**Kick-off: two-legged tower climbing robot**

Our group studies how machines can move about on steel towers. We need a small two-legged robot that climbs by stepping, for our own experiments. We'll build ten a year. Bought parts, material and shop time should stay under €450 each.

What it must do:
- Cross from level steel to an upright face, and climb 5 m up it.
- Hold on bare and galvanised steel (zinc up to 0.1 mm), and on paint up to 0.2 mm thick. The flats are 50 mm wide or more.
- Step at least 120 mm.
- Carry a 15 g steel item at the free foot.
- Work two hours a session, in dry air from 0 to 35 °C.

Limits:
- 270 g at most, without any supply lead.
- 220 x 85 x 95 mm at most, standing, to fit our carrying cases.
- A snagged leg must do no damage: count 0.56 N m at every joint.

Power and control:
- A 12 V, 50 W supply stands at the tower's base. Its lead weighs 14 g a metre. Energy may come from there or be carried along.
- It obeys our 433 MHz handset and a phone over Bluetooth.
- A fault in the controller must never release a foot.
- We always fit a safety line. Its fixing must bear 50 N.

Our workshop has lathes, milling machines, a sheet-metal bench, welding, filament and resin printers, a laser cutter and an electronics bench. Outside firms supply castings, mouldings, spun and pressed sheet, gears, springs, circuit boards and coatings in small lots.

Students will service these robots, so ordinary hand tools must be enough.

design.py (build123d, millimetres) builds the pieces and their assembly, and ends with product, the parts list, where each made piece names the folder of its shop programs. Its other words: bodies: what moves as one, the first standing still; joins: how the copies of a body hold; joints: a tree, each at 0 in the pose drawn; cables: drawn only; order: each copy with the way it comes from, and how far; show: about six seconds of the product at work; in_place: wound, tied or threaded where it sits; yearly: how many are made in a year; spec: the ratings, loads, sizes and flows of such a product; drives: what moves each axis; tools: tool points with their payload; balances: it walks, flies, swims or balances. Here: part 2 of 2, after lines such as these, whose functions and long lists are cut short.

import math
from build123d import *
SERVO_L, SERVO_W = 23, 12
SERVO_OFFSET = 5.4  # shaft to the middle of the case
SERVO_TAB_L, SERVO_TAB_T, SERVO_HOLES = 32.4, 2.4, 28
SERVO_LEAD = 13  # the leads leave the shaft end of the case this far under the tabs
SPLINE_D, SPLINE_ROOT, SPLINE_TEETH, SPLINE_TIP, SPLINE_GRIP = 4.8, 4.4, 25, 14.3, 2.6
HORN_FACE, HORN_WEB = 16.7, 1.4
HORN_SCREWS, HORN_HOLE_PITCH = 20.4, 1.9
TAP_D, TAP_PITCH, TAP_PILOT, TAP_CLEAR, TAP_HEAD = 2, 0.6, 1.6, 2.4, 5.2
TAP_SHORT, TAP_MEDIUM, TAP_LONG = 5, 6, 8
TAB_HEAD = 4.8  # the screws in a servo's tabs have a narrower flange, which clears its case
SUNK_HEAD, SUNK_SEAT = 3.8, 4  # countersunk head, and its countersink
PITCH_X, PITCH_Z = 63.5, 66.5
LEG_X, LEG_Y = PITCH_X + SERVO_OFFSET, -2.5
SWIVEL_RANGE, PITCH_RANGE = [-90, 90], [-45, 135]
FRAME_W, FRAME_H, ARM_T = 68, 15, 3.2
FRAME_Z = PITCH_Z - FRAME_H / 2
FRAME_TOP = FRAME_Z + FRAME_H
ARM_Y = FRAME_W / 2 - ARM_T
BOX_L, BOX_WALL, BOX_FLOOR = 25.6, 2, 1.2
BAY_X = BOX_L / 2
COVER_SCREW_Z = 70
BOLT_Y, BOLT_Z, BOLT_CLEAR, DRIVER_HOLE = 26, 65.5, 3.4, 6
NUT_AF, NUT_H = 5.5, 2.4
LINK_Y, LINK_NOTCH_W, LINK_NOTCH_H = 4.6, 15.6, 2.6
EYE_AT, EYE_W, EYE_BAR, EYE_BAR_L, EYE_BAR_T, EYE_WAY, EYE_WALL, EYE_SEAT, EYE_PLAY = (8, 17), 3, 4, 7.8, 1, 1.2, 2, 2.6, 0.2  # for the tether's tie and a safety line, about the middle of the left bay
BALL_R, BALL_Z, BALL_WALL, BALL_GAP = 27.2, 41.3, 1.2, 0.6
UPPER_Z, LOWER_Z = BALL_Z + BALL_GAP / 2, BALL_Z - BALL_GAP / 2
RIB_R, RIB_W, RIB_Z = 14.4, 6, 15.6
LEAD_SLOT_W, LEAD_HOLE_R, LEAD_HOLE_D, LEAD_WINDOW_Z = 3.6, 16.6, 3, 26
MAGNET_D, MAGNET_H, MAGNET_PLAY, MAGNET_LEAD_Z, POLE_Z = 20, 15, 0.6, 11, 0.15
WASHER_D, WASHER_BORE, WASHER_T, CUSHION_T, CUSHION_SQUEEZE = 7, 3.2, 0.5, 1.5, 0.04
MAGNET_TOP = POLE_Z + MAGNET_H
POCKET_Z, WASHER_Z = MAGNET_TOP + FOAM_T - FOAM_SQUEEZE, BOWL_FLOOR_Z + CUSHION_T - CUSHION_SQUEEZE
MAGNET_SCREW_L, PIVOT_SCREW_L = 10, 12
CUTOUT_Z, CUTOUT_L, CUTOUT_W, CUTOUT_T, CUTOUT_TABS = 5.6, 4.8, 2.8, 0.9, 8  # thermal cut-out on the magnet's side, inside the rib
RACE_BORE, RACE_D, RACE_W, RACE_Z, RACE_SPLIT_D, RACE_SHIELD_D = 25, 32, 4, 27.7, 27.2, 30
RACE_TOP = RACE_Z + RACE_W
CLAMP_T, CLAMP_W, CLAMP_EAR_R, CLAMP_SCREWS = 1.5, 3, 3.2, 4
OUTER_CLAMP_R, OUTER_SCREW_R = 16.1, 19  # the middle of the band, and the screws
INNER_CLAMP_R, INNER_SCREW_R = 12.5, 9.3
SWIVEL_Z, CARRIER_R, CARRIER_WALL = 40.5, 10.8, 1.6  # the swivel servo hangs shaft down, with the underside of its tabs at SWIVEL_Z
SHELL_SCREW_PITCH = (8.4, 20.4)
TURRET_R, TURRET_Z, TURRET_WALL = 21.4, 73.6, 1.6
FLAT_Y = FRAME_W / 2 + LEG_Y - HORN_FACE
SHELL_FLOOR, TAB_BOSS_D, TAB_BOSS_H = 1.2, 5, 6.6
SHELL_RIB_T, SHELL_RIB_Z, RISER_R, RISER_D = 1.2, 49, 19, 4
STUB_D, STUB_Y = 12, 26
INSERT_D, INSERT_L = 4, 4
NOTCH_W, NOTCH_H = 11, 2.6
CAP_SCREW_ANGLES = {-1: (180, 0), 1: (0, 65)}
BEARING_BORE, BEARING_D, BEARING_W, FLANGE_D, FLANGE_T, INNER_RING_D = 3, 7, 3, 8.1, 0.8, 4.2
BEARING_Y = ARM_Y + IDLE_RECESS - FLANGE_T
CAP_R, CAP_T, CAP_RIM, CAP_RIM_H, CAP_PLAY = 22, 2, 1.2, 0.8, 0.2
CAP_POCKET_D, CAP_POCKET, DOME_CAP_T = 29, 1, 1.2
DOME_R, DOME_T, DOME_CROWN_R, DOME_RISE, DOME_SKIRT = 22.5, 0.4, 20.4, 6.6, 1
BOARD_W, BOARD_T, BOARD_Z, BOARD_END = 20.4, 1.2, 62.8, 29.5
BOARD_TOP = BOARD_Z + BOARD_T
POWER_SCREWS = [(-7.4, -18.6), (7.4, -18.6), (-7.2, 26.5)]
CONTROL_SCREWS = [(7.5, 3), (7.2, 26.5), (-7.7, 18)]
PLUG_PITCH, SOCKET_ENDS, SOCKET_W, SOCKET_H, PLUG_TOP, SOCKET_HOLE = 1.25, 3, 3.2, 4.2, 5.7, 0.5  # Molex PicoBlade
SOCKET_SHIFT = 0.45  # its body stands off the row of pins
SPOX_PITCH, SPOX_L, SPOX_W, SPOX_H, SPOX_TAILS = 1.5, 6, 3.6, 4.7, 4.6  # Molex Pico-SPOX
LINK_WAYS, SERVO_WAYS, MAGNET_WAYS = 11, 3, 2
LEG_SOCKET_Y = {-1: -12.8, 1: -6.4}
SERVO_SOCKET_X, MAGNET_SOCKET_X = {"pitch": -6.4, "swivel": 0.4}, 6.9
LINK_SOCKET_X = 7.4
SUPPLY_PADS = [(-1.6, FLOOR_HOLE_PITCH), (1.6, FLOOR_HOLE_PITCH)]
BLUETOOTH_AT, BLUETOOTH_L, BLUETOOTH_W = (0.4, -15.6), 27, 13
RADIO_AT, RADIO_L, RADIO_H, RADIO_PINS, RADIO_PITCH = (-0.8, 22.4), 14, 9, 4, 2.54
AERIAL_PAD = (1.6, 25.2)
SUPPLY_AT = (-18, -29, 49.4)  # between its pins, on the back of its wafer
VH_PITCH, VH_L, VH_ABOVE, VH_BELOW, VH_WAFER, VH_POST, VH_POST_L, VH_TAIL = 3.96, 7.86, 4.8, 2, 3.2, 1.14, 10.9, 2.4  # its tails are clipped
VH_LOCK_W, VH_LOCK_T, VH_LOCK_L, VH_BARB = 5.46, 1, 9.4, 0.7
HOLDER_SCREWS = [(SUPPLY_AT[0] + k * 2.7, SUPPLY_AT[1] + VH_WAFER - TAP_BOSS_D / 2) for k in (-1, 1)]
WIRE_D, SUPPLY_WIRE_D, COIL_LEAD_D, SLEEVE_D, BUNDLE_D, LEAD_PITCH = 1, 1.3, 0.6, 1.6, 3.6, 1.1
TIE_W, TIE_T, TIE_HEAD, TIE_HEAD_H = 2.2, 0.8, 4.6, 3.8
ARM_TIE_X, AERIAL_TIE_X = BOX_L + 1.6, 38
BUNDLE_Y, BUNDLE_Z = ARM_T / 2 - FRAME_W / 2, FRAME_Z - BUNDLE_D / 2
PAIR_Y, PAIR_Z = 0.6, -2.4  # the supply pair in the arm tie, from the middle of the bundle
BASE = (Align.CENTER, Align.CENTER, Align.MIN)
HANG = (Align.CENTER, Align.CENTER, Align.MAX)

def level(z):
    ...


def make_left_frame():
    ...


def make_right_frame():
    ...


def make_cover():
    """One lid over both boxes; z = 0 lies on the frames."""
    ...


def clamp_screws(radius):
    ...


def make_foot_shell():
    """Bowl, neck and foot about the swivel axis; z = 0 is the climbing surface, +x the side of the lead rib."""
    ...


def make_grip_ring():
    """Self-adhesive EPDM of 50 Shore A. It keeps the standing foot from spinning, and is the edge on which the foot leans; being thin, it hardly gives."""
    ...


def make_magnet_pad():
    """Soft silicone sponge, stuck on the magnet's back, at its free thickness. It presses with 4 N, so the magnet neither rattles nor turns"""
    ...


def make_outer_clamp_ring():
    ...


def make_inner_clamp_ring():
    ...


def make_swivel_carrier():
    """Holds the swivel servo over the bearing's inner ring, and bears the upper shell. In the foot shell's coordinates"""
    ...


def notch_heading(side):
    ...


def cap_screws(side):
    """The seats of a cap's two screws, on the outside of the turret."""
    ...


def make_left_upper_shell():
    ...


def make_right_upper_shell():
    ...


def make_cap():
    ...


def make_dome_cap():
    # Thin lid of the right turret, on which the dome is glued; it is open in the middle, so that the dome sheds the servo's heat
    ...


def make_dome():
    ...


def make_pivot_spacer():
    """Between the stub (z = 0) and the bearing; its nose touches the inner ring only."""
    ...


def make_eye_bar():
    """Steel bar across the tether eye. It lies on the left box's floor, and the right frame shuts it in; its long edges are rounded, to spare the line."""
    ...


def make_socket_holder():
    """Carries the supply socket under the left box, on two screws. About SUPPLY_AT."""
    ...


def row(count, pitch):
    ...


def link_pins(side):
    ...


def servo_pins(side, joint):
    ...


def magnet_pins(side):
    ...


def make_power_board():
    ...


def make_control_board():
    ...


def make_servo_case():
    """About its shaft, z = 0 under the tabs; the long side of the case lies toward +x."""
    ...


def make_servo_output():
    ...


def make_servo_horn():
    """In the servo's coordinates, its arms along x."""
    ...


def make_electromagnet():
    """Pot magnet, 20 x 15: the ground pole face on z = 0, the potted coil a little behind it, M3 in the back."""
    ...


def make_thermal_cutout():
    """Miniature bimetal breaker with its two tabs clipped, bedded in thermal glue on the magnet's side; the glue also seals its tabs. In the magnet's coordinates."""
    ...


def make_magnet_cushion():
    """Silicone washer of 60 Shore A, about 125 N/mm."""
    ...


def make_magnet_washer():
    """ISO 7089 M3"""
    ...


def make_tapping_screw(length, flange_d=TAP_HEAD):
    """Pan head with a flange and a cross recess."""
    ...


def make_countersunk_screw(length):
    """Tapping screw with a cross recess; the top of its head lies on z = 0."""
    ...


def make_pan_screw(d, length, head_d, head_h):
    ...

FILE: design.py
def make_button_screw(length):
    """ISO 7380 M3"""
    with BuildPart() as part:
        Cylinder(2.85, 1.65, align=BASE)
        fillet(part.edges().group_by(Axis.Z)[-1], 1.35)
        with BuildSketch(level(1.65)):
            RegularPolygon(1, 6, major_radius=False)
        extrude(amount=-1, mode=Mode.SUBTRACT)
        Cylinder(1.5, length, align=HANG)
        chamfer(part.edges().group_by(Axis.Z)[0], 0.35)
    return part.part


def make_nut():
    with BuildPart() as part:
        with BuildSketch():
            RegularPolygon(NUT_AF / 2, 6, major_radius=False)
            Circle(1.5, mode=Mode.SUBTRACT)
        extrude(amount=NUT_H)
    return part.part


def make_insert():
    with BuildPart() as part:
        Cylinder(INSERT_D / 2, INSERT_L, align=HANG)
        Hole(1.5)
    return part.part


def make_bearing_outer_ring():
    """The flange stands on z = 0."""
    with BuildPart() as part:
        Cylinder(BEARING_D / 2, BEARING_W, align=BASE)
        chamfer(part.edges().group_by(Axis.Z)[-1], 0.15)
        Cylinder(FLANGE_D / 2, FLANGE_T, align=BASE)
        Hole(INNER_RING_D / 2 + 0.05)
        with Locations((0, 0, 0), (0, 0, BEARING_W)):
            Cylinder(3.05, 0.6, mode=Mode.SUBTRACT)
    return part.part


def make_bearing_inner_ring():
    with BuildPart() as part:
        Cylinder(INNER_RING_D / 2, BEARING_W, align=BASE)
        Hole(BEARING_BORE / 2)
    return part.part


def make_swivel_outer_ring():
    """With its two shields."""
    with BuildPart() as part:
        Cylinder(RACE_D / 2, RACE_W, align=BASE)
        chamfer(part.edges().filter_by(GeomType.CIRCLE), 0.2)
        Hole(RACE_SPLIT_D / 2 + 0.05)
        with Locations((0, 0, 0), (0, 0, RACE_W)):
            Cylinder(RACE_SHIELD_D / 2, 0.6, mode=Mode.SUBTRACT)
    return part.part


def make_swivel_inner_ring():
    with BuildPart() as part:
        Cylinder(RACE_SPLIT_D / 2, RACE_W, align=BASE)
        Hole(RACE_BORE / 2)
    return part.part


def plug_outline(length, grip=0.0):
    """The section of a plug for a socket of this length, with the two ribs that key it."""
    with BuildSketch() as outline:
        with Locations((0, -0.2)):
            Rectangle(length - 1.2 + grip, 1.8 + grip)
            with Locations((0, 0.9)), GridLocations(length / 2, 0, 2, 1):
                Rectangle(0.8, 0.8)
    return outline.sketch


def socket_length(ways):
    return (ways - 1) * PLUG_PITCH + SOCKET_ENDS


def make_socket(ways):
    """Molex PicoBlade 53047, standing on the board"""
    with BuildPart() as part:
        with Locations((0, SOCKET_SHIFT)):
            Box(socket_length(ways), SOCKET_W, SOCKET_H, align=BASE)
        extrude(Pos(0, SOCKET_SHIFT, 1.4) * plug_outline(socket_length(ways)), SOCKET_H, dir=(0, 0, 1), mode=Mode.SUBTRACT)
        with GridLocations(PLUG_PITCH, 0, ways, 1):
            Cylinder(0.2, 2.3, align=HANG)
    return part.part


def make_plug(ways):
    """Molex PicoBlade 51021, in its socket's coordinates"""
    with BuildPart() as part:
        extrude(Pos(0, SOCKET_SHIFT, 1.4) * plug_outline(socket_length(ways), 0.04), SOCKET_H - 1.4, dir=(0, 0, 1))
        with Locations((0, SOCKET_SHIFT, SOCKET_H)):
            Box(socket_length(ways), SOCKET_W - 0.4, PLUG_TOP - SOCKET_H, align=BASE)
    return part.part


def make_servo_socket():
    """Molex Pico-SPOX 87437-0343, standing on its surface tails"""
    with BuildPart() as part:
        Box(SPOX_L, SPOX_W, SPOX_H, align=BASE)
        extrude(level(1.4) * plug_outline(SPOX_L), SPOX_H, dir=(0, 0, 1), mode=Mode.SUBTRACT)
        with GridLocations(SPOX_PITCH, 0, SERVO_WAYS, 1):
            Box(0.5, SPOX_TAILS, 0.25, align=BASE)
    return part.part


def make_servo_plug():
    """Molex Pico-SPOX 87439-0300, in its socket's coordinates"""
    with BuildPart() as part:
        extrude(level(1.4) * plug_outline(SPOX_L, 0.04), SPOX_H - 1.4, dir=(0, 0, 1))
        with Locations((0, 0, SPOX_H)):
            Box(SPOX_L, SPOX_W - 0.4, PLUG_TOP - SPOX_H, align=BASE)
    return part.part


def make_bluetooth_module():
    """HC-05 on castellated pads; its aerial lies toward -y."""
    with BuildPart() as part:
        Box(BLUETOOTH_W, BLUETOOTH_L, 0.8, align=BASE)
        with Locations((0, -1.5, 0.8)):
            Box(6, 6, 1, align=BASE)
        with Locations((0, 7.5, 0.8)):
            Box(8, 6, 1.2, align=BASE)
    return part.part


def make_radio_receiver():
    """433 MHz receiver, upright on its four pins."""
    with BuildPart() as part:
        Box(RADIO_L, 1, RADIO_H, align=BASE)
        with Locations((-3, -1.2, 5)):
            Box(5, 1.4, 4)
        with Locations((3.5, -1, 5)):
            Box(3.2, 1, 2.5)
        with GridLocations(RADIO_PITCH, 0, RADIO_PINS, 1):
            Box(0.6, 0.6, 2.4, align=HANG)
    return part.part


def make_supply_socket():
    """JST VH header B2P-VH: wafer, two posts toward +y, and under them the wall with the barb behind which the tether's plug latches."""
    lock_z = -VH_BELOW - VH_LOCK_T
    with BuildPart() as part:
        with Locations((0, 0, -VH_BELOW)):
            Box(VH_L, VH_WAFER, VH_ABOVE + VH_BELOW, align=(Align.CENTER, Align.MIN, Align.MIN))
        with BuildSketch(Plane.YZ):
            Polygon((0, -VH_BELOW), (0, lock_z), (VH_LOCK_L - 2, lock_z), (VH_LOCK_L - 2, lock_z - VH_BARB), (VH_LOCK_L, lock_z + 0.4), (VH_LOCK_L, -VH_BELOW), align=None)
        extrude(amount=VH_LOCK_W / 2, both=True)
        with Locations((0, -VH_TAIL)), GridLocations(VH_PITCH, 0, 2, 1):
            Box(VH_POST, VH_TAIL + VH_POST_L, VH_POST, align=(Align.CENTER, Align.MIN, Align.CENTER))
    return part.part


def cable_tie(held, head_at, head_turn):
    """A closed tie round the outline held, in the plane XY; its head sits at head_at and its cut tail points along head_turn."""
    with BuildPart() as part:
        with BuildSketch():
            offset(held, TIE_T)
        extrude(amount=TIE_W / 2, both=True)
        with BuildPart() as head:
            with Locations(Location(head_at, (0, 0, head_turn))):
                Box(TIE_HEAD_H, TIE_HEAD, TIE_HEAD)
                fillet(head.edges(), 0.7)
                Box(TIE_HEAD_H / 2 + 1.4, TIE_T, TIE_W, align=(Align.MIN, Align.CENTER, Align.CENTER))
        extrude(held, TIE_HEAD, both=True, mode=Mode.SUBTRACT)
    return part.part


def make_arm_tie():
    """Round a horn arm and the bundle under it; the origin lies in the bundle, y up, +x toward the back."""
    with BuildSketch() as held:
        Polygon((-BUNDLE_D / 2, 0), (BUNDLE_D / 2, 0), (ARM_T / 2, BUNDLE_D / 2), (ARM_T / 2, BUNDLE_D / 2 + FRAME_H), (-ARM_T / 2, BUNDLE_D / 2 + FRAME_H), (-ARM_T / 2, BUNDLE_D / 2), align=None)
        Circle(BUNDLE_D / 2)
        with Locations((PAIR_Y, PAIR_Z + 0.7)):
            Circle(1.7)
    with BuildPart() as part:
        add(cable_tie(held.sketch, (-2.2, -2.4, 0), 230))
        with Locations((-ARM_T / 2 - TIE_T, (BUNDLE_D + FRAME_H) / 2)), GridLocations(0, 1, 1, 13):
            Box(0.3, 0.4, TIE_W - 0.8, mode=Mode.SUBTRACT)
    return part.part


def make_aerial_tie():
    """Round the idle arm and the aerial behind it; the origin lies in the middle of the arm."""
    with BuildSketch() as held:
        Polygon((-ARM_T / 2, -FRAME_H / 2), (ARM_T / 2, -FRAME_H / 2), (ARM_T / 2 + 1.4, FRAME_H / 2 - 2), (ARM_T / 2, FRAME_H / 2), (-ARM_T / 2, FRAME_H / 2), align=None)
    return cable_tie(held.sketch, (0, FRAME_H / 2 + TIE_HEAD / 2, 0), 20)


def make_bundle_tie():
    with BuildSketch() as held:
        Circle(BUNDLE_D / 2)
    return cable_tie(held.sketch, (BUNDLE_D / 2 + TIE_HEAD / 2, 0, 0), 90)


# Places; side is -1 for leg A on the left and 1 for leg B on the right

SIDES = (-1, 1)
UP, DOWN, RIGHT, LEFT, BACK, FRONT = (0, 0, 1), (0, 0, -1), (1, 0, 0), (-1, 0, 0), (0, 1, 0), (0, -1, 0)


def place(origin, z_dir, x_dir=None):
    return Plane(origin, x_dir=x_dir, z_dir=z_dir).location


def leg(side):
    return Pos(side * LEG_X, LEG_Y, 0)


def foot(side):
    """The two feet are alike, each with its lead rib outboard."""
    return leg(side) * Rot(0, 0, 90 - side * 90)


def swivel(side):
    return place((side * LEG_X, LEG_Y, SWIVEL_Z), (0, 0, -1), (-side, 0, 0))


def pitch(side):
    return place((side * PITCH_X, LEG_Y - FLAT_Y, PITCH_Z), (0, -1, 0), (side, 0, 0))


def idle(side, y):
    return place((side * PITCH_X, y, PITCH_Z), (0, 1, 0), (1, 0, 0))


def bay(side, x, y, z):
    return Pos(side * BAY_X + x, y, z)


SERVOS = [swivel(-1), pitch(-1), pitch(1), swivel(1)]
HORNS = [swivel(-1) * Rot(0, 0, 90), pitch(-1), pitch(1), swivel(1) * Rot(0, 0, 90)]
OVER = Rot(180, 0, 0)
OUTER_CLAMP, INNER_CLAMP = Pos(0, 0, RACE_TOP), Pos(0, 0, RACE_Z) * OVER
BEARING_SCREWS = [ring * Pos(0, 0, CLAMP_T - (SUNK_SEAT - SUNK_HEAD) / 2) * at for ring, radius in ((OUTER_CLAMP, OUTER_SCREW_R), (INNER_CLAMP, INNER_SCREW_R)) for at in clamp_screws(radius)]
CARRIER_SCREWS = [*[Pos(step - SERVO_OFFSET, 0, SWIVEL_Z) for step in row(2, SERVO_HOLES)], *[Pos(0, 0, UPPER_Z + SHELL_FLOOR) * at for at in GridLocations(*SHELL_SCREW_PITCH, 2, 2)]]
LINK_SOCKETS = [bay(s, -s * LINK_SOCKET_X, LINK_Y, BOARD_TOP) * Rot(0, 0, 90) for s in SIDES]
SERVO_SOCKETS = [bay(-1, x, LEG_SOCKET_Y[s], BOARD_TOP) for s in SIDES for x in SERVO_SOCKET_X.values()]
MAGNET_SOCKETS = [bay(-1, MAGNET_SOCKET_X, LEG_SOCKET_Y[s], BOARD_TOP) for s in SIDES]


# Harness


def run(body, *points):
    """Cable points on one body, each (place, heading)."""
    return [[body, list(at), list(Vector(way).normalized())] for at, way in points]


def bundle(side, stations):
    """A leg's wires through stations (body, place, heading, flatness, across): a round bundle at flatness 0, a row at 1. Without across it runs on untwisted."""
    count = len(WIRE_COLOURS)
    ring = [Vector(1.2, 0).rotate(Axis.Z, 12 + 360 * k / (count - 1)) for k in range(count - 1)]
    packed = sorted([Vector(0, 0), *ring], key=lambda v: v.X)
    wires, u, last = [[] for _ in packed], None, None
    for body, at, way, flatness, *across in stations:
        way = Vector(way).normalized()
        u = Vector(across[0]) if across else u - (last + way) * (u.dot(way) / (1 + last.dot(way)))
        u, last = (u - way * u.dot(way)).normalized(), way
        for wire, spot, step in zip(wires, packed, row(count, PLUG_PITCH)):
            wire += run(body, (Vector(at) + u * (spot.X + (step - spot.X) * flatness) + u.cross(way) * side * spot.Y * (1 - flatness), way))
    return wires


NAME = {-1: "A", 1: "B"}
WIRE_COLOURS = ["#f2e8d8", "#c8322a", "white", "white", "#c8322a", "#12906a", "black", "#12906a"]  # pitch servo, swivel servo, magnet
PLUG_Z = BOARD_TOP + PLUG_TOP
LEG_TIES = {-1: ((-44.2, -18.5, 65), (0, -1, -0.6)), 1: ((43.2, -14.5, 65.2), (0, -1, -0.9))}
STOP_TIES = {-1: ((-58, 5.4, 66), (0.3, 0.2, 1)), 1: ((54.6, 4.4, 66), (-0.1, -0.6, 1))}  # strain relief in each turret, too thick to pass the notch
FRONT_TIES = {1: ((6, -33.8, 56.1), (-1, 0, -0.1)), -1: ((-11.2, -34, 56), (1, 0, 0.15))}
SLEEVES = [(-1, 7, -17), (1, 7, -16), (1, 3, -9), (1, 7, -7), (-1, 2, -8)]  # over the splices: leg, wire, and its point counted from the plug


def in_leg(side, body, *points):
    """Cable points about a leg's swivel axis, with +x outboard."""
    return run(body, *[((side * (LEG_X + x), LEG_Y + y, z), (side * u, v, w)) for (x, y, z), (u, v, w) in points])


def cutout_lead(side):
    """One end of the coil goes to the upper tab of the thermal cut-out"""
    y = row(MAGNET_WAYS, LEAD_PITCH)[0]
    return in_leg(side, f"foot {NAME[side]}", ((MAGNET_D / 2, y, POLE_Z + MAGNET_LEAD_Z), RIGHT), ((MAGNET_D / 2 + CUTOUT_T, y, POLE_Z + CUTOUT_Z + CUTOUT_TABS / 2 - 0.6), DOWN))


def leg_wires(side):
    """From the two servos and the magnet of one leg, out of its turret and under the horn arm to their plugs on the power board."""
    # The arch behind the arm gives slack for the whole pitch range, and stands clear of the ball's path
    shell, axis = f"leg {NAME[side]}", Vector(side * LEG_X, LEG_Y, 0)
    out = Vector(1, 0).rotate(Axis.Z, notch_heading(side))
    along, notch_z = out.cross(Vector(UP)) * side, TURRET_Z - NOTCH_H / 2
    arm_tie = ("bridge", (side * ARM_TIE_X, BUNDLE_Y, BUNDLE_Z), (-side, 0, 0), 0)
    turret = [(shell, *STOP_TIES[side], 0, along), (shell, axis + out * 19.6 + Vector(0, 0, notch_z), out, 1, along), (shell, axis + out * CAP_R + Vector(0, 0, notch_z), out, 1)]
    down = [("bridge", (side * 34.5, -27.8, 61.1), (side * 0.1, -0.1, -1), 0), ("bridge", (side * 32.3, -30.3, 56.9), (-side, -0.8, -0.3), 0)]
    if side < 0:
        rise_y, over_z = -19.6, PLUG_Z + 3.3
        rest = [(shell, (-41.9, 5.5, 71.2), (0.4, -1, -0.1), 0.2), (shell, (-42.6, -6, 69.4), (-0.15, -1, -0.2), 0), (shell, *LEG_TIES[side], 0),
                (shell, (-43.8, -24.8, 65.1), (0.3, -1, 0.8), 0), ("bridge", (-38.4, -27.8, 67.7), (1, -0.2, -0.3), 0), *down, arm_tie,
                ("bridge", (-19, -33.4, 57), (1, -0.2, -0.2), 0), ("bridge", *FRONT_TIES[side], 0),
                ("bridge", (-4, -33.4, 57.1), (1, 0.2, 0), 0), ("bridge", (0.8, -27, 56.8), (0, 1, -0.1), 0), ("bridge", (-7, -20.4, 54.9), (-1, 0.1, -0.1), 0)]
    else:
        rise_y, over_z = -23.8, PLUG_Z + 4.3
        rest = [(shell, (41, -8.6, 68.6), (0.05, -1, -0.55), 0), (shell, *LEG_TIES[side], 0), (shell, (43.6, -22.6, 60.1), (-0.2, -1, 0.2), 0), (shell, (43.8, -27.1, 65), (0, -0.1, 1), 0),
                ("bridge", (38.7, -27.6, 69.5), (-1, 0, -0.2), 0), *down, arm_tie, ("bridge", (16, -33.4, 57), LEFT, 0), ("bridge", *FRONT_TIES[side], 0),
                ("bridge", (-2.4, -32.6, 53.6), (-1, 0.5, -0.3), 0), ("bridge", (-8.4, -27.4, 53.7), (-1, 1, 0.3), 0)]
    rise = [("bridge", (-BAY_X, rise_y, FRAME_Z + 0.6), UP, 0), ("bridge", (-BAY_X, rise_y, PLUG_Z), UP, 1, RIGHT)]
    wires = bundle(side, [*turret, *rest, *rise])
    for wire, (x, y) in zip(wires, [*servo_pins(side, "pitch"), *servo_pins(side, "swivel"), *magnet_pins(side)]):
        wire += run("bridge", (((wire[-1][1][0] + x - BAY_X) / 2, (rise_y + y) / 2, over_z), (x - BAY_X - wire[-1][1][0], y - rise_y, 0)), ((x - BAY_X, y, PLUG_Z), DOWN))

    # Inside the leg all go round behind the servos, with lead to spare
    lead_x, lead_z = SERVO_L / 2 - SERVO_OFFSET, SWIVEL_Z + SERVO_LEAD
    for k, step in enumerate(row(SERVO_WAYS, LEAD_PITCH)):
        wires[k][:0] = in_leg(side, shell, ((-SERVO_L / 2, SERVO_LEAD - FLAT_Y, PITCH_Z + step), LEFT), ((-16, 3.4, 62.6 + step), (-0.1, 1, -0.6)), ((-8, 15.4, 59 + step), RIGHT),
                              ((-3.6, 11.4, 59 + step), FRONT), ((-7, 7.6, 59.2 + step), (-1, 0, 0.3)))
        wires[3 + k][:0] = in_leg(side, shell, ((lead_x, step, lead_z), RIGHT), ((lead_x + 5.4 - step, 5.4, lead_z), BACK), ((4, 11.4 - step, 56), LEFT), ((-7, 9 - step, 57), (-1, -0.2, 0.4)))

    # The magnet's pair starts at the cut-out's lower tab and at the coil. It enters the bowl by the window in the bearing's seat, and lies in a loop above the clamp ring
    for k, step in enumerate(row(MAGNET_WAYS, LEAD_PITCH)):
        from_cutout = [((MAGNET_D / 2 + CUTOUT_T, step, POLE_Z + CUTOUT_Z - CUTOUT_TABS / 2 + 0.6), (1, 0, 1)), ((12, step, 8), UP), ((14.6, step, 12.4), (1, 0, 0.8))]
        from_coil = [((MAGNET_D / 2, step, POLE_Z + MAGNET_LEAD_Z), RIGHT)]
        slack = in_leg(side, f"foot {NAME[side]}", *(from_coil if k else from_cutout), ((LEAD_HOLE_R, step, RIB_Z + 1), UP), ((LEAD_HOLE_R, step, 21), UP), ((20.2, step, 29), (0.1, 0, 1)),
                       ((19, step - 3, 35 + step), (-0.5, -1, 0.3)), ((13.4, -10.4, 35.8 + step), (-0.6, -0.8, 0)), ((14, -16.4, 36.4 + step), (0.7, -0.7, 0.1)), ((19, -13, 37.2 + step), (0.5, 0.9, 0.1)))
        wires[6 + k][:0] = slack + in_leg(side, shell, ((19.8, step - 3.8, 38.4 - step), (0, 1, 0.3)), ((RISER_R, step, UPPER_Z), UP), ((RISER_R, step, UPPER_Z + 4), UP),
                                          ((14 + step, 8 + step, 53.6), (-0.6, 0.7, 0.4)), ((3, 13.4 + step, 54.6), LEFT), ((-8, 10.6 + step, 56.4), (-1, -0.4, 0.5)))
    if side > 0:  # one wire swings out in front of the arm tie
        wires[0][-10:-8] = run("bridge", ((32, -31.6, 57), (-0.5, -1, 0)), ((27.4, -35.6, 60), (-1, 0, 0.4)), ((22, -35.4, 59.4), (-1, 0.1, -0.5)))
    return wires


def link_wires():
    """From the power board over the two middle walls to the control board."""
    x = BAY_X - LINK_SOCKET_X
    return [run("bridge", ((-x, y, PLUG_Z), UP), ((-1.8, y, PLUG_Z + 3.4), RIGHT), ((1.8, y, PLUG_Z + 3.4), RIGHT), ((x, y, PLUG_Z), DOWN)) for _, y in link_pins(-1)]


def supply_wires():
    """From the power board down through the back floor hole, forward under the box, and through the left arm tie to the supply socket."""
    # The pair leaves the box's edge in front of the ball's path and bows over it
    wires = []
    for (x, y), hand in zip(SUPPLY_PADS, (1, -1)):
        step, tail = hand * 0.7, (SUPPLY_AT[0] + hand * VH_PITCH / 2, SUPPLY_AT[1] - VH_TAIL / 2, SUPPLY_AT[2] + VH_POST / 2)
        wires.append(run("bridge", ((x - BAY_X, y, BOARD_Z), DOWN), ((x - BAY_X, y, 61), DOWN), ((-12.8 - 2 * step, 16.4, 56.4), (-0.1, -1, 0)), ((-17 - step, -5, 56.8), (-0.3, -1, 0)),
                         ((-22.6, step - 12.6, 56.5), (-1, -0.2, 0)), ((-26.9, step - 12.8, 61.2), UP), ((-30.6, step - 12.8, 67), (-1, -0.5, 0.3)),
                         ((-35 - step, -18.6, 64.6), (-0.1, -1, -0.8)), ((-34.4 - step, -25.4, 56.4), (0.3, -1, -0.8)),
                         ((-ARM_TIE_X, BUNDLE_Y + PAIR_Y - step, BUNDLE_Z + PAIR_Z), RIGHT), ((-22.6, -30.8 - step / 2, 53 + step / 2), (1, 0.2, hand / 5 - 0.8)), (tail, (1, 0, -1))))
    return wires

def aerial_wire():
    """A quarter wave at 433 MHz, looped under the bridge and tied behind the idle arm."""
    x, y, behind = BAY_X + AERIAL_PAD[0], AERIAL_PAD[1], FRAME_W / 2 + 0.6
    return run("bridge", ((x, y, BOARD_Z), DOWN), ((x, y, FRAME_Z), DOWN), ((21, 19, 55), (1, -0.6, 0)), ((27.4, 13, 60), (0.3, -0.5, 1)), ((29, 1, 67), (0.2, -1, 0.1)), ((31.6, -12, 66.6), (0, -1, -0.5)),
               ((24, -17, 56), (-1, 0, -0.3)), ((17, -2, 55.5), BACK), ((18.6, 28, 53.6), (0.2, 1, 0.1)), ((23, behind + 0.4, 62), UP), ((31, behind, FRAME_TOP - 0.6), RIGHT), ((AERIAL_TIE_X, behind, FRAME_TOP - 2), (1, 0, -0.2)), ((55, behind, 70), RIGHT))


def cable(colour, through, d=WIRE_D):
    return {"d": d, "finish": f"{colour} plastic", "through": through}


# Lists for the product


def both(*names):
    return [f"{name}-{n}" for name in names for n in (1, 2)]


def leg_parts(side):
    """Copy numbers of one leg: its own, its swivel servo's and its pitch servo's."""
    return (1, 1, 2) if side < 0 else (2, 4, 3)


def copies(name, count, lot=1):
    """The copies of a piece that make up one lot of so many."""
    return [f"{name}-{count * (lot - 1) + k}" for k in range(1, count + 1)]


def swivel_screws(n):
    """Of one leg: those in the bearing's outer and inner clamp ring, in the servo's tabs and in the upper shell's floor."""
    on_rings, in_carrier = copies("Bearing screw", len(BEARING_SCREWS), n), copies("Carrier screw", len(CARRIER_SCREWS), n)
    return on_rings[:CLAMP_SCREWS], on_rings[CLAMP_SCREWS:], in_carrier[:2], in_carrier[2:]


SHELL = {-1: "Left upper shell-1", 1: "Right upper shell-1"}
FRAME = {-1: "Left frame-1", 1: "Right frame-1"}
LIDS = {-1: ["Cap-1"], 1: ["Dome cap-1", "Dome-1"]}
POWER_SOCKETS = ["Socket-1", *copies("Servo socket", 4), *both("Magnet socket")]
PLUGS = dict(zip([*both("Plug"), *copies("Servo plug", 4), *both("Magnet plug")], [*both("Socket"), *POWER_SOCKETS[1:]]))


def foot_body(side):
    n, turn, _ = leg_parts(side)
    return [*[f"{name}-{n}" for name in ("Foot shell", "Grip ring", "Electromagnet", "Thermal cut-out", "Magnet pad", "Magnet cushion", "Magnet washer", "Magnet screw", "Swivel outer ring", "Outer clamp ring")],
            *[f"{name}-{turn}" for name in ("Servo output", "Servo horn", "Centre screw")], *swivel_screws(n)[0]]


def leg_body(side):
    n, turn, tilt = leg_parts(side)
    _, inner, tabs, floor = swivel_screws(n)
    return [SHELL[side], *LIDS[side], f"Servo case-{turn}", f"Servo case-{tilt}", *inner, *tabs, *floor, *copies("Tab screw", 2, n), *copies("Cap screw", 2, n),
            *[f"{name}-{n}" for name in ("Swivel carrier", "Swivel inner ring", "Inner clamp ring", "Insert", "Pivot spacer", "Pivot screw", "Bearing inner ring", "Bundle tie", "Stop tie")]]


def put(names, way=None, travel=15):
    step = {"put": [names] if isinstance(names, str) else names}
    return step | {"from": list(way), "travel": travel} if way else step


def build_leg(side):
    n, turn, tilt = leg_parts(side)
    outer, inner, tabs, floor = swivel_screws(n)
    magnet = {"group": f"magnet {n}", "steps": [put(f"Electromagnet-{n}"), put(f"Thermal cut-out-{n}", (side, 0, 0)), put(f"Magnet pad-{n}", UP)]}
    sole = [put(f"Foot shell-{n}"), put(f"Grip ring-{n}", DOWN), magnet, put(f"@magnet {n}", DOWN, 20), *[put(f"Magnet {name}-{n}", UP, 40) for name in ("cushion", "washer", "screw")]]
    # The outer clamp ring does not pass over the carrier, so it is laid on the bearing first
    cartridge = {"group": f"swivel {n}", "steps": [
        put([f"Swivel outer ring-{n}", f"Swivel inner ring-{n}"]), put(f"Outer clamp ring-{n}", UP), put(f"Swivel carrier-{n}", UP), put(f"Inner clamp ring-{n}", DOWN), put(inner, DOWN),
        put([f"Servo case-{turn}", f"Servo output-{turn}"], UP, 25), put(f"Servo horn-{turn}", DOWN), put(f"Centre screw-{turn}", DOWN)]}
    shell = {"group": f"shell {n}", "steps": [put(SHELL[side]), put(f"Insert-{n}", BACK)]}
    screws = [put(screw, Vector(1, 0).rotate(Axis.Z, angle)) for screw, angle in zip(copies("Cap screw", 2, n), CAP_SCREW_ANGLES[side])]
    close = [{"put": [f"Stop tie-{n}"], "in_place": "tied"}, *[put(copy, UP) for copy in LIDS[side]], *screws]
    # The swivel servo is screwed down once its horn lies in the foot, so that it centres itself
    return {"group": f"leg {n}", "steps": [
        *sole, cartridge, put(f"@swivel {n}", UP, 25), put(outer, UP, 40), put(tabs, UP, 30), shell, put(f"@shell {n}", UP, 25), put(floor, UP, 45),
        put([f"Servo case-{tilt}", f"Servo output-{tilt}"], UP, 20), put(copies("Tab screw", 2, n), FRONT, 25), *close]}


def mount_leg(side):
    n, _, tilt = leg_parts(side)
    return [build_leg(side), {"put": [f"@leg {n}"], "path": [[0, 1.2, 0], [0, 0, -30]]}, put(f"Servo horn-{tilt}", FRONT), put(f"Centre screw-{tilt}", FRONT), put(copies("Horn screw", 2, n), FRONT),
            put(f"Pivot spacer-{n}", UP), put(f"Pivot screw-{n}", BACK, 20)]


def made(folder, material, finish):
    return {"folder": folder, "material": material, "finish": finish}


def tapping_screw(length, head="flanged pan head"):
    return {"bought": f"{head} tapping screw 2 x {length}", "material": "steel", "finish": "nickel", "grams": 0.2,
            "threads": [{"male": True, "d": TAP_D, "pitch": -TAP_PITCH, "from": [0, 0, 0], "to": [0, 0, -length]}]}


def drive(joint, servo):
    """Peak is the servo's stall torque at 6 V, rated is half of that, and the speed is without load."""
    return {"joint": joint, "by": [f"Servo case-{servo}", f"Servo output-{servo}"], "rated": SERVO_STALL / 2, "peak": SERVO_STALL, "speed": 460, "brake": False}


if __name__ == "__main__":
    foot_shell, grip_ring, carrier, spacer = make_foot_shell(), make_grip_ring(), make_swivel_carrier(), make_pivot_spacer()
    servo_case, servo_output, horn, magnet, cutout = make_servo_case(), make_servo_output(), make_servo_horn(), make_electromagnet(), make_thermal_cutout()
    pad, cushion, washer, magnet_screw = make_magnet_pad(), make_magnet_cushion(), make_magnet_washer(), make_button_screw(MAGNET_SCREW_L)
    outer_clamp, inner_clamp, sunk_screw = make_outer_clamp_ring(), make_inner_clamp_ring(), make_countersunk_screw(TAP_MEDIUM)
    short_screw, medium_screw, long_screw = (make_tapping_screw(length) for length in (TAP_SHORT, TAP_MEDIUM, TAP_LONG))
    carrier_screw, tab_screw = (make_tapping_screw(length, TAB_HEAD) for length in (TAP_MEDIUM, TAP_LONG))
    centre_screw, m3_screw, pivot_screw = make_pan_screw(2.5, 5, 4.6, 1.9), make_pan_screw(3, 8, 5.6, 2.4), make_button_screw(PIVOT_SCREW_L)
    nut, insert, outer_ring, inner_ring = make_nut(), make_insert(), make_bearing_outer_ring(), make_bearing_inner_ring()
    swivel_outer_ring, swivel_inner_ring, arm_tie, bundle_tie = make_swivel_outer_ring(), make_swivel_inner_ring(), make_arm_tie(), make_bundle_tie()
    socket, plug, magnet_socket, magnet_plug = make_socket(LINK_WAYS), make_plug(LINK_WAYS), make_socket(MAGNET_WAYS), make_plug(MAGNET_WAYS)
    servo_socket, servo_plug = make_servo_socket(), make_servo_plug()
    assembly = Compound(children=[
        Pos(0, 0, FRAME_Z) * make_left_frame(),  # Left frame-1
        Pos(0, 0, FRAME_Z) * make_right_frame(),  # Right frame-1
        Pos(0, 0, FRAME_TOP) * make_cover(),  # Cover-1
        leg(-1) * make_left_upper_shell(),  # Left upper shell-1
        leg(1) * make_right_upper_shell(),  # Right upper shell-1
        *[foot(s) * foot_shell for s in SIDES],  # Foot shell
        *[foot(s) * grip_ring for s in SIDES],  # Grip ring
        *[foot(s) * Pos(0, 0, MAGNET_TOP) * pad for s in SIDES],  # Magnet pad
        *[foot(s) * carrier for s in SIDES],  # Swivel carrier
        *[foot(s) * OUTER_CLAMP * outer_clamp for s in SIDES],  # Outer clamp ring
        *[foot(s) * INNER_CLAMP * inner_clamp for s in SIDES],  # Inner clamp ring
        leg(-1) * Pos(0, 0, TURRET_Z) * make_cap(),  # Cap-1
        leg(1) * Pos(0, 0, TURRET_Z) * make_dome_cap(),  # Dome cap-1
        leg(1) * Pos(0, 0, TURRET_Z + DOME_CAP_T + DOME_RISE) * OVER * make_dome(),  # Dome-1
        *[idle(s, STUB_Y) * spacer for s in SIDES],  # Pivot spacer
        Pos(-EYE_PLAY - EYE_BAR_L / 2, EYE_AT[1], FRAME_Z + BOX_FLOOR) * make_eye_bar(),  # Eye bar-1
        Pos(*SUPPLY_AT) * make_socket_holder(),  # Socket holder-1
        bay(-1, 0, 0, BOARD_Z) * make_power_board(),  # Power board-1
        bay(1, 0, 0, BOARD_Z) * make_control_board(),  # Control board-1
        *[at * servo_case for at in SERVOS],  # Servo case
        *[at * servo_output for at in HORNS],  # Servo output
        *[at * horn for at in HORNS],  # Servo horn
        *[foot(s) * Pos(0, 0, POLE_Z) * magnet for s in SIDES],  # Electromagnet
        *[foot(s) * Pos(0, 0, POLE_Z) * cutout for s in SIDES],  # Thermal cut-out
        *[foot(s) * Pos(0, 0, WASHER_Z - CUSHION_T) * cushion for s in SIDES],  # Magnet cushion
        *[foot(s) * Pos(0, 0, WASHER_Z) * washer for s in SIDES],  # Magnet washer
        *[foot(s) * Pos(0, 0, RACE_Z) * swivel_outer_ring for s in SIDES],  # Swivel outer ring
        *[foot(s) * Pos(0, 0, RACE_Z) * swivel_inner_ring for s in SIDES],  # Swivel inner ring
        *[idle(s, BEARING_Y) * outer_ring for s in SIDES],  # Bearing outer ring
        *[idle(s, BEARING_Y) * inner_ring for s in SIDES],  # Bearing inner ring
        *[idle(s, STUB_Y) * insert for s in SIDES],  # Insert
        *[idle(s, BEARING_Y + BEARING_W) * pivot_screw for s in SIDES],  # Pivot screw
        *[at * Pos(0, 0, SPLINE_TIP + HORN_WEB) * centre_screw for at in HORNS],  # Centre screw
        *[pitch(s) * Pos(SERVO_OFFSET + step, 0, SERVO_TAB_T) * tab_screw for s in SIDES for step in row(2, SERVO_HOLES)],  # Tab screw
        *[pitch(s) * Pos(step, 0, HORN_FACE) * medium_screw for s in SIDES for step in row(2, HORN_SCREWS)],  # Horn screw
        *[foot(s) * at * sunk_screw for s in SIDES for at in BEARING_SCREWS],  # Bearing screw
        *[foot(s) * at * carrier_screw for s in SIDES for at in CARRIER_SCREWS],  # Carrier screw
        *[place((s * BAY_X, k * FRAME_W / 2, COVER_SCREW_Z), (0, k, 0)) * long_screw for s in SIDES for k in SIDES],  # Cover screw
        *[leg(s) * at * medium_screw for s in SIDES for at in cap_screws(s)],  # Cap screw
        *[bay(s, x, y, BOARD_TOP) * short_screw for s, holes in zip(SIDES, (POWER_SCREWS, CONTROL_SCREWS)) for x, y in holes],  # Board screw
        *[Pos(x, y, FRAME_Z + BOX_FLOOR) * short_screw for x, y in HOLDER_SCREWS],  # Holder screw
        *[foot(s) * Pos(0, 0, WASHER_Z + WASHER_T) * magnet_screw for s in SIDES],  # Magnet screw
        *[place((BOX_WALL, k * BOLT_Y, BOLT_Z), (1, 0, 0)) * m3_screw for k in SIDES],  # Frame bolt
        *[place((-BOX_WALL, k * BOLT_Y, BOLT_Z), (-1, 0, 0), (0, 0, 1)) * nut for k in SIDES],  # Frame nut
        *[at * socket for at in LINK_SOCKETS],  # Socket
        *[at * plug for at in LINK_SOCKETS],  # Plug
        *[at * servo_socket for at in SERVO_SOCKETS],  # Servo socket
        *[at * servo_plug for at in SERVO_SOCKETS],  # Servo plug
        *[at * magnet_socket for at in MAGNET_SOCKETS],  # Magnet socket
        *[at * magnet_plug for at in MAGNET_SOCKETS],  # Magnet plug
        bay(1, *BLUETOOTH_AT, BOARD_TOP) * make_bluetooth_module(),  # Bluetooth module-1
        bay(1, *RADIO_AT, BOARD_TOP) * make_radio_receiver(),  # Radio receiver-1
        Pos(*SUPPLY_AT) * make_supply_socket(),  # Supply socket-1
        *[place((s * ARM_TIE_X, BUNDLE_Y, BUNDLE_Z), (1, 0, 0), (0, 1, 0)) * arm_tie for s in SIDES],  # Arm tie
        place((AERIAL_TIE_X, ARM_Y + ARM_T / 2, PITCH_Z), (1, 0, 0), (0, 1, 0)) * make_aerial_tie(),  # Aerial tie-1
        *[place(at, way, head) * bundle_tie for (at, way), head in zip([*LEG_TIES.values(), *FRONT_TIES.values()], [(-1, 0, 0), (1, 0, 0), (0, 0.7, -0.7), (0.15, 0.3, -1)])],  # Bundle tie
        *[place(at, way, (s * 0.6, 0.8, 0)) * bundle_tie for s, (at, way) in STOP_TIES.items()],  # Stop tie
    ])

BLACK, ORANGE = "#17151a plastic", "#f57c0a plastic"
SERVO_STALL, SERVO_AMPS = 0.56, 1.6
SERVO = f"Blue Bird BMS-125WV coreless micro servo with potentiometer, 6 V, {SERVO_STALL} N m and {SERVO_AMPS} A at stall"
BEARING = "F683ZZ flanged ball bearing 3 x 7 x 3"
SWIVEL_BEARING = "6705ZZ ball bearing 25 x 32 x 4"
NARROW_HEAD = f"flanged (D{TAB_HEAD}) pan head"
TIE = {"bought": "cable tie 2.2 x 100", "material": "PA6", "finish": "#e8e6ea plastic", "grams": 0.15}
LEG_WIRES = {side: leg_wires(side) for side in SIDES}

product = {
    "name": "Two-legged tower climbing robot",
    "yearly": 10,
    "pieces": {
        "Left frame": made("left_frame", "PETG", BLACK),  # PETG bears the boards' heat
        "Right frame": made("right_frame", "PETG", BLACK),
        "Cover": made("cover", "PETG", ORANGE),
        "Left upper shell": made("left_upper_shell", "ASA", ORANGE),  # ASA bears the servos' heat
        "Right upper shell": made("right_upper_shell", "ASA", ORANGE),
        "Foot shell": made("foot_shell", "ASA", BLACK),  # ASA bears the magnet's heat
        "Grip ring": made("grip_ring", "rubber EPDM", "dark grey rubber"),
        "Magnet pad": made("magnet_pad", "foam", "grey foam"),
        "Swivel carrier": made("swivel_carrier", "ASA", BLACK),
        "Outer clamp ring": made("outer_clamp_ring", "aluminium 5052-H32", "aluminium"),
        "Inner clamp ring": made("inner_clamp_ring", "aluminium 5052-H32", "aluminium"),
        "Cap": made("cap", "ASA", BLACK),
        "Dome cap": made("dome_cap", "ASA", BLACK),
        "Dome": made("dome", "aluminium 3003-H14", "polished aluminium"),
        "Pivot spacer": made("pivot_spacer", "aluminium 6061-T6", "aluminium"),
        "Eye bar": made("eye_bar", "steel", "steel"),
        "Socket holder": made("socket_holder", "PETG", "#d9c3bb plastic"),
        "Power board": made("power_board", "FR4", "green plastic"),
        "Control board": made("control_board", "FR4", "green plastic"),
        "Servo case": {"bought": SERVO, "material": "PC", "finish": "#2b2528 plastic", "grams": 11.4},  # the servo weighs 13 g with its lead and horn
        "Servo output": {"bought": SERVO, "material": "brass", "finish": "brass", "grams": 1.3,
                         "threads": [{"male": False, "d": 2.5, "pitch": 0.45, "from": [0, 0, SPLINE_TIP], "to": [0, 0, SPLINE_TIP - 5]}]},
        "Servo horn": {"bought": f"two-arm servo horn, {SPLINE_TEETH} teeth", "material": "PA6", "finish": "#222224 plastic", "grams": 0.3},
        "Electromagnet": {"bought": "holding electromagnet Magnet-Schultz G MH X 020, 20 x 15, 12 V 1.9 W at 100% duty, 88 N", "material": "steel", "finish": "nickel", "grams": 25,
                          "threads": [{"male": False, "d": 3, "pitch": 0.5, "from": [0, 0, MAGNET_H], "to": [0, 0, MAGNET_H - 7]}]},
        "Thermal cut-out": {"bought": "Bourns NR77 miniature thermal cut-out, opens at 77 C, 28 V", "material": "PPS-GF40", "finish": "black plastic", "grams": 0.05},
        "Magnet cushion": {"bought": "silicone rubber washer 3.2 x 7 x 1.5, 60 Shore A", "material": "silicone", "finish": "#b5483a rubber", "grams": 0.05},
        "Magnet washer": {"bought": "ISO7089 M3"},
        "Swivel outer ring": {"bought": SWIVEL_BEARING, "material": "steel", "finish": "steel", "grams": 4.4},
        "Swivel inner ring": {"bought": SWIVEL_BEARING, "material": "steel", "finish": "steel", "grams": 2.7},
        "Bearing outer ring": {"bought": BEARING, "material": "steel", "finish": "steel", "grams": 0.3},
        "Bearing inner ring": {"bought": BEARING, "material": "steel", "finish": "steel", "grams": 0.1},
        "Insert": {"bought": "INSERT M3x4"},
        "Pivot screw": {"bought": "ISO7380 M3x12"},  # with a nylon locking patch, fitted dry
        "Centre screw": {"bought": "pan head screw M2.5 x 5 with a nylon locking patch", "material": "steel", "finish": "zinc steel", "grams": 0.35,
                         "threads": [{"male": True, "d": 2.5, "pitch": 0.45, "from": [0, 0, 0], "to": [0, 0, -5]}]},
        "Tab screw": tapping_screw(TAP_LONG, NARROW_HEAD),
        "Horn screw": tapping_screw(TAP_MEDIUM),
        "Bearing screw": tapping_screw(TAP_MEDIUM, "countersunk"),
        "Carrier screw": tapping_screw(TAP_MEDIUM, NARROW_HEAD),
        "Cover screw": tapping_screw(TAP_LONG),
        "Cap screw": tapping_screw(TAP_MEDIUM),
        "Board screw": tapping_screw(TAP_SHORT),
        "Holder screw": tapping_screw(TAP_SHORT),
        "Magnet screw": {"bought": f"button head socket screw M3 x {MAGNET_SCREW_L} with a nylon locking patch", "material": "steel", "finish": "zinc steel", "grams": 0.65,
                         "threads": [{"male": True, "d": 3, "pitch": 0.5, "from": [0, 0, 0], "to": [0, 0, -MAGNET_SCREW_L]}]},
        "Frame bolt": {"bought": "ISO7045 M3x8"},  # with a nylon locking patch, fitted dry
        "Frame nut": {"bought": "ISO4032 M3"},
        "Socket": {"bought": "Molex PicoBlade header 53047-1110, 11-pin connector, 1 A", "material": "PA6", "finish": "#efe9d8 plastic", "grams": 0.25},
        "Plug": {"bought": "Molex PicoBlade plug 51021-1100, 11-pin connector, 1 A", "material": "PA6", "finish": "white plastic", "grams": 0.2},
        "Servo socket": {"bought": "Molex Pico-SPOX header 87437-0343, 3-pin connector, 2.5 A", "material": "PA6", "finish": "#efe9d8 plastic", "grams": 0.12},
        "Servo plug": {"bought": "Molex Pico-SPOX plug 87439-0300, 3-pin connector, 2.5 A", "material": "PA6", "finish": "white plastic", "grams": 0.08},
        "Magnet socket": {"bought": "Molex PicoBlade header 53047-0210, 2-pin connector, 1 A", "material": "PA6", "finish": "#efe9d8 plastic", "grams": 0.06},
        "Magnet plug": {"bought": "Molex PicoBlade plug 51021-0200, 2-pin connector, 1 A", "material": "PA6", "finish": "white plastic", "grams": 0.05},
        "Bluetooth module": {"bought": "HC-05 Bluetooth serial module, 3.3 V", "material": "FR4", "finish": "#1c4f9c plastic", "grams": 1},
        "Radio receiver": {"bought": "SYN480R 433 MHz radio receiver module, 3.3 V", "material": "FR4", "finish": "#1f7a3a plastic", "grams": 0.6},
        "Supply socket": {"bought": "JST VH latching header B2P-VH, 2-pin power connector, 10 A", "material": "PA6", "finish": "#efe9d8 plastic", "grams": 0.5},
        "Arm tie": TIE,
        "Aerial tie": TIE,
        "Bundle tie": TIE,
        "Stop tie": TIE,
    },
    "bodies": {
        "foot A": foot_body(-1),
        "leg A": leg_body(-1),
        "bridge": [*FRAME.values(), "Eye bar-1", "Cover-1", "Power board-1", "Control board-1", "Bluetooth module-1", "Radio receiver-1", "Socket holder-1", "Supply socket-1", "Aerial tie-1",
                   *copies("Bundle tie", 2, 2), *both("Bearing outer ring", "Frame bolt", "Frame nut", "Arm tie", "Holder screw"), *PLUGS, *PLUGS.values(),
                   *copies("Cover screw", 4), *copies("Horn screw", 4), *copies("Board screw", 6), *[f"{name}-{n}" for name in ("Servo output", "Servo horn", "Centre screw") for n in (2, 3)]],
        "leg B": leg_body(1),
        "foot B": foot_body(1),
    },
    "joins": [
        *[[f"Insert-{n}", SHELL[s], "press"] for n, s in enumerate(SIDES, 1)],  # knurled and melted in
        *[[f"Bearing outer ring-{n}", FRAME[s], "press"] for n, s in enumerate(SIDES, 1)],
        *[[f"Arm tie-{n}", FRAME[s], "tie"] for n, s in enumerate(SIDES, 1)],
        ["Aerial tie-1", FRAME[1], "tie"],
        ["Eye bar-1", FRAME[-1], "press"],
        *[[f"Grip ring-{n}", f"Foot shell-{n}", "glue"] for n in (1, 2)],
        *[[f"{name}-{n}", f"Electromagnet-{n}", "glue"] for n in (1, 2) for name in ("Magnet pad", "Thermal cut-out")],
        *[[f"Swivel outer ring-{n}", f"Foot shell-{n}", "press"] for n in (1, 2)],
        *[[f"Swivel inner ring-{n}", f"Swivel carrier-{n}", "press"] for n in (1, 2)],
        ["Dome-1", "Dome cap-1", "glue"],
        ["Supply socket-1", "Socket holder-1", "glue"],
        *[[part, "Power board-1", "solder"] for part in POWER_SOCKETS],
        *[[part, "Control board-1", "solder"] for part in ("Socket-2", "Bluetooth module-1", "Radio receiver-1")],
        *[[*mated, "press"] for mated in PLUGS.items()],  # a friction lock, parted by hand
    ],
    "joints": [
        {"name": "swivel A", "type": "hinge", "on": "foot A", "moves": "leg A", "at": [-LEG_X, LEG_Y, BALL_Z], "axis": UP, "range": SWIVEL_RANGE},
        {"name": "pitch A", "type": "hinge", "on": "leg A", "moves": "bridge", "at": [-PITCH_X, LEG_Y, PITCH_Z], "axis": FRONT, "range": PITCH_RANGE},
        {"name": "pitch B", "type": "hinge", "on": "bridge", "moves": "leg B", "at": [PITCH_X, LEG_Y, PITCH_Z], "axis": FRONT, "range": PITCH_RANGE},
        {"name": "swivel B", "type": "hinge", "on": "leg B", "moves": "foot B", "at": [LEG_X, LEG_Y, BALL_Z], "axis": UP, "range": SWIVEL_RANGE},
    ],
    "drives": [drive("swivel A", 1), drive("pitch A", 2), drive("pitch B", 3), drive("swivel B", 4)],
    "tools": [{"on": "Electromagnet-2", "at": [LEG_X, LEG_Y, POLE_Z], "payload_kg": 0.015}],
    "balances": True,
    # Rails: 12 V, 4.2 A at most, from the tether's latched plug (JST VHR-2N) by the red and black pair, through fuse F1 and reverse guard Q3 of the power board.
    #   6 V, 8 A from its step-down converter U1, for the four servos only (1.6 A each at stall).
    #   Coil rail: 12 V, 0.32 A, the magnets' rated voltage. Step-up converter U2 is wired always on, and only makes up what the tether and D4 drop.
    #   3.3 V, 0.1 A from regulator U2 of the control board, which is fed with 12 V through the resettable fuse F2.
    # Each servo has three wires (pulse, 6 V, ground) and a plug of its own: J2 pitch A, J3 swivel A, J5 pitch B, J6 swivel B. It holds its own H-bridge and potentiometer.
    # Each magnet has two wires and a plug of its own (J7, J8), and is switched by Q1 or Q2 with a flyback diode. Their gates are biased from 12 V, and only an active
    #   release line pulls one down: a reset, an open link or a dead servo rail leaves both magnets on at full force.
    # A thermal cut-out lies in series with each coil. On steel a magnet runs 13 K warm and never trips it; left on in the air, it is cut off at 77 C.
    # Shunt R14 gives the controller the coils' current: its rise time tells that a foot has closed on steel before the other lets go, its level how warm the coil is.
    # The link J4 carries 12 V, ground, four pulses, two release lines, the coils' current, the supply's voltage, and the stop line, by which the handset's stop button cuts the servos' rail.
    # The green wire is the receiver's aerial. There is no brake or battery: the tether and a safety line are tied to the eye under the left box.
    "cables": [
        *[cable(colour, wire) for side in SIDES for colour, wire in zip(WIRE_COLOURS, LEG_WIRES[side])],
        *[cable("black", LEG_WIRES[side][wire][first:first + 2], SLEEVE_D) for side, wire, first in SLEEVES],
        *[cable("black", cutout_lead(side), COIL_LEAD_D) for side in SIDES],
        *[cable("grey", wire) for wire in link_wires()],
        *[cable(colour, wire, SUPPLY_WIRE_D) for colour, wire in zip(("red", "black"), supply_wires())],
        cable("#3fb37a", aerial_wire()),
    ],
    "order": [
        put(FRAME[-1]), put("Eye bar-1", RIGHT), put(FRAME[1], RIGHT), put(both("Frame nut"), UP), put(both("Frame bolt"), RIGHT, 35),
        *[put([f"Bearing outer ring-{n}", f"Bearing inner ring-{n}"], FRONT, 6) for n in (1, 2)],
        {"group": "inlet", "steps": [put("Socket holder-1"), put("Supply socket-1", BACK)]}, put("@inlet", DOWN),  # its leads go up through the back floor hole
        *[put(screw, UP, 25) for screw in both("Holder screw")],
        {"group": "power", "steps": [put("Power board-1"), put(POWER_SOCKETS, UP)]}, put("@power", UP, 20),
        {"group": "control", "steps": [put("Control board-1"), put(["Bluetooth module-1", "Radio receiver-1"], UP), put("Socket-2", UP)]}, put("@control", UP, 20),
        put(copies("Board screw", 6), UP, 20),
        *mount_leg(-1), *mount_leg(1),
        put(list(PLUGS), UP),  # those of the legs first go up through the front floor hole, one by one; a magnet's housing is clicked onto its crimped leads once they are out of the turret
        put("Cover-1", UP), put(["Cover screw-1", "Cover screw-3"], FRONT), put(["Cover screw-2", "Cover screw-4"], BACK),
        {"put": [*both("Arm tie"), "Aerial tie-1", *copies("Bundle tie", 4)], "in_place": "tied"},
    ],
    "show": [
        {"move": {"pitch A": 30, "pitch B": -30}, "seconds": 0.8},
        {"move": {"swivel A": -70, "swivel B": 70}, "seconds": 1.2},
        {"move": {"pitch A": 0, "pitch B": 0}, "seconds": 0.8},
        {"move": {"pitch A": 50, "pitch B": 40}, "seconds": 1},
        {"move": {"swivel A": 25, "swivel B": -25}, "seconds": 1.4},
        {"move": {"swivel A": 0, "swivel B": 0, "pitch A": 0, "pitch B": 0}, "seconds": 1.2},
    ],
    # No weighed mass is known: 210 g is an estimate from the parts, without a tether. The watts are the most that it draws, with all servos stalled.
    "spec": {"grams": 210, "size": [192, 73, 82], "volts": 12, "watts": 50,
             "loads": [{"joint": joint, "newton_metres": SERVO_STALL} for joint in ("swivel A", "pitch A", "pitch B", "swivel B")]},
}
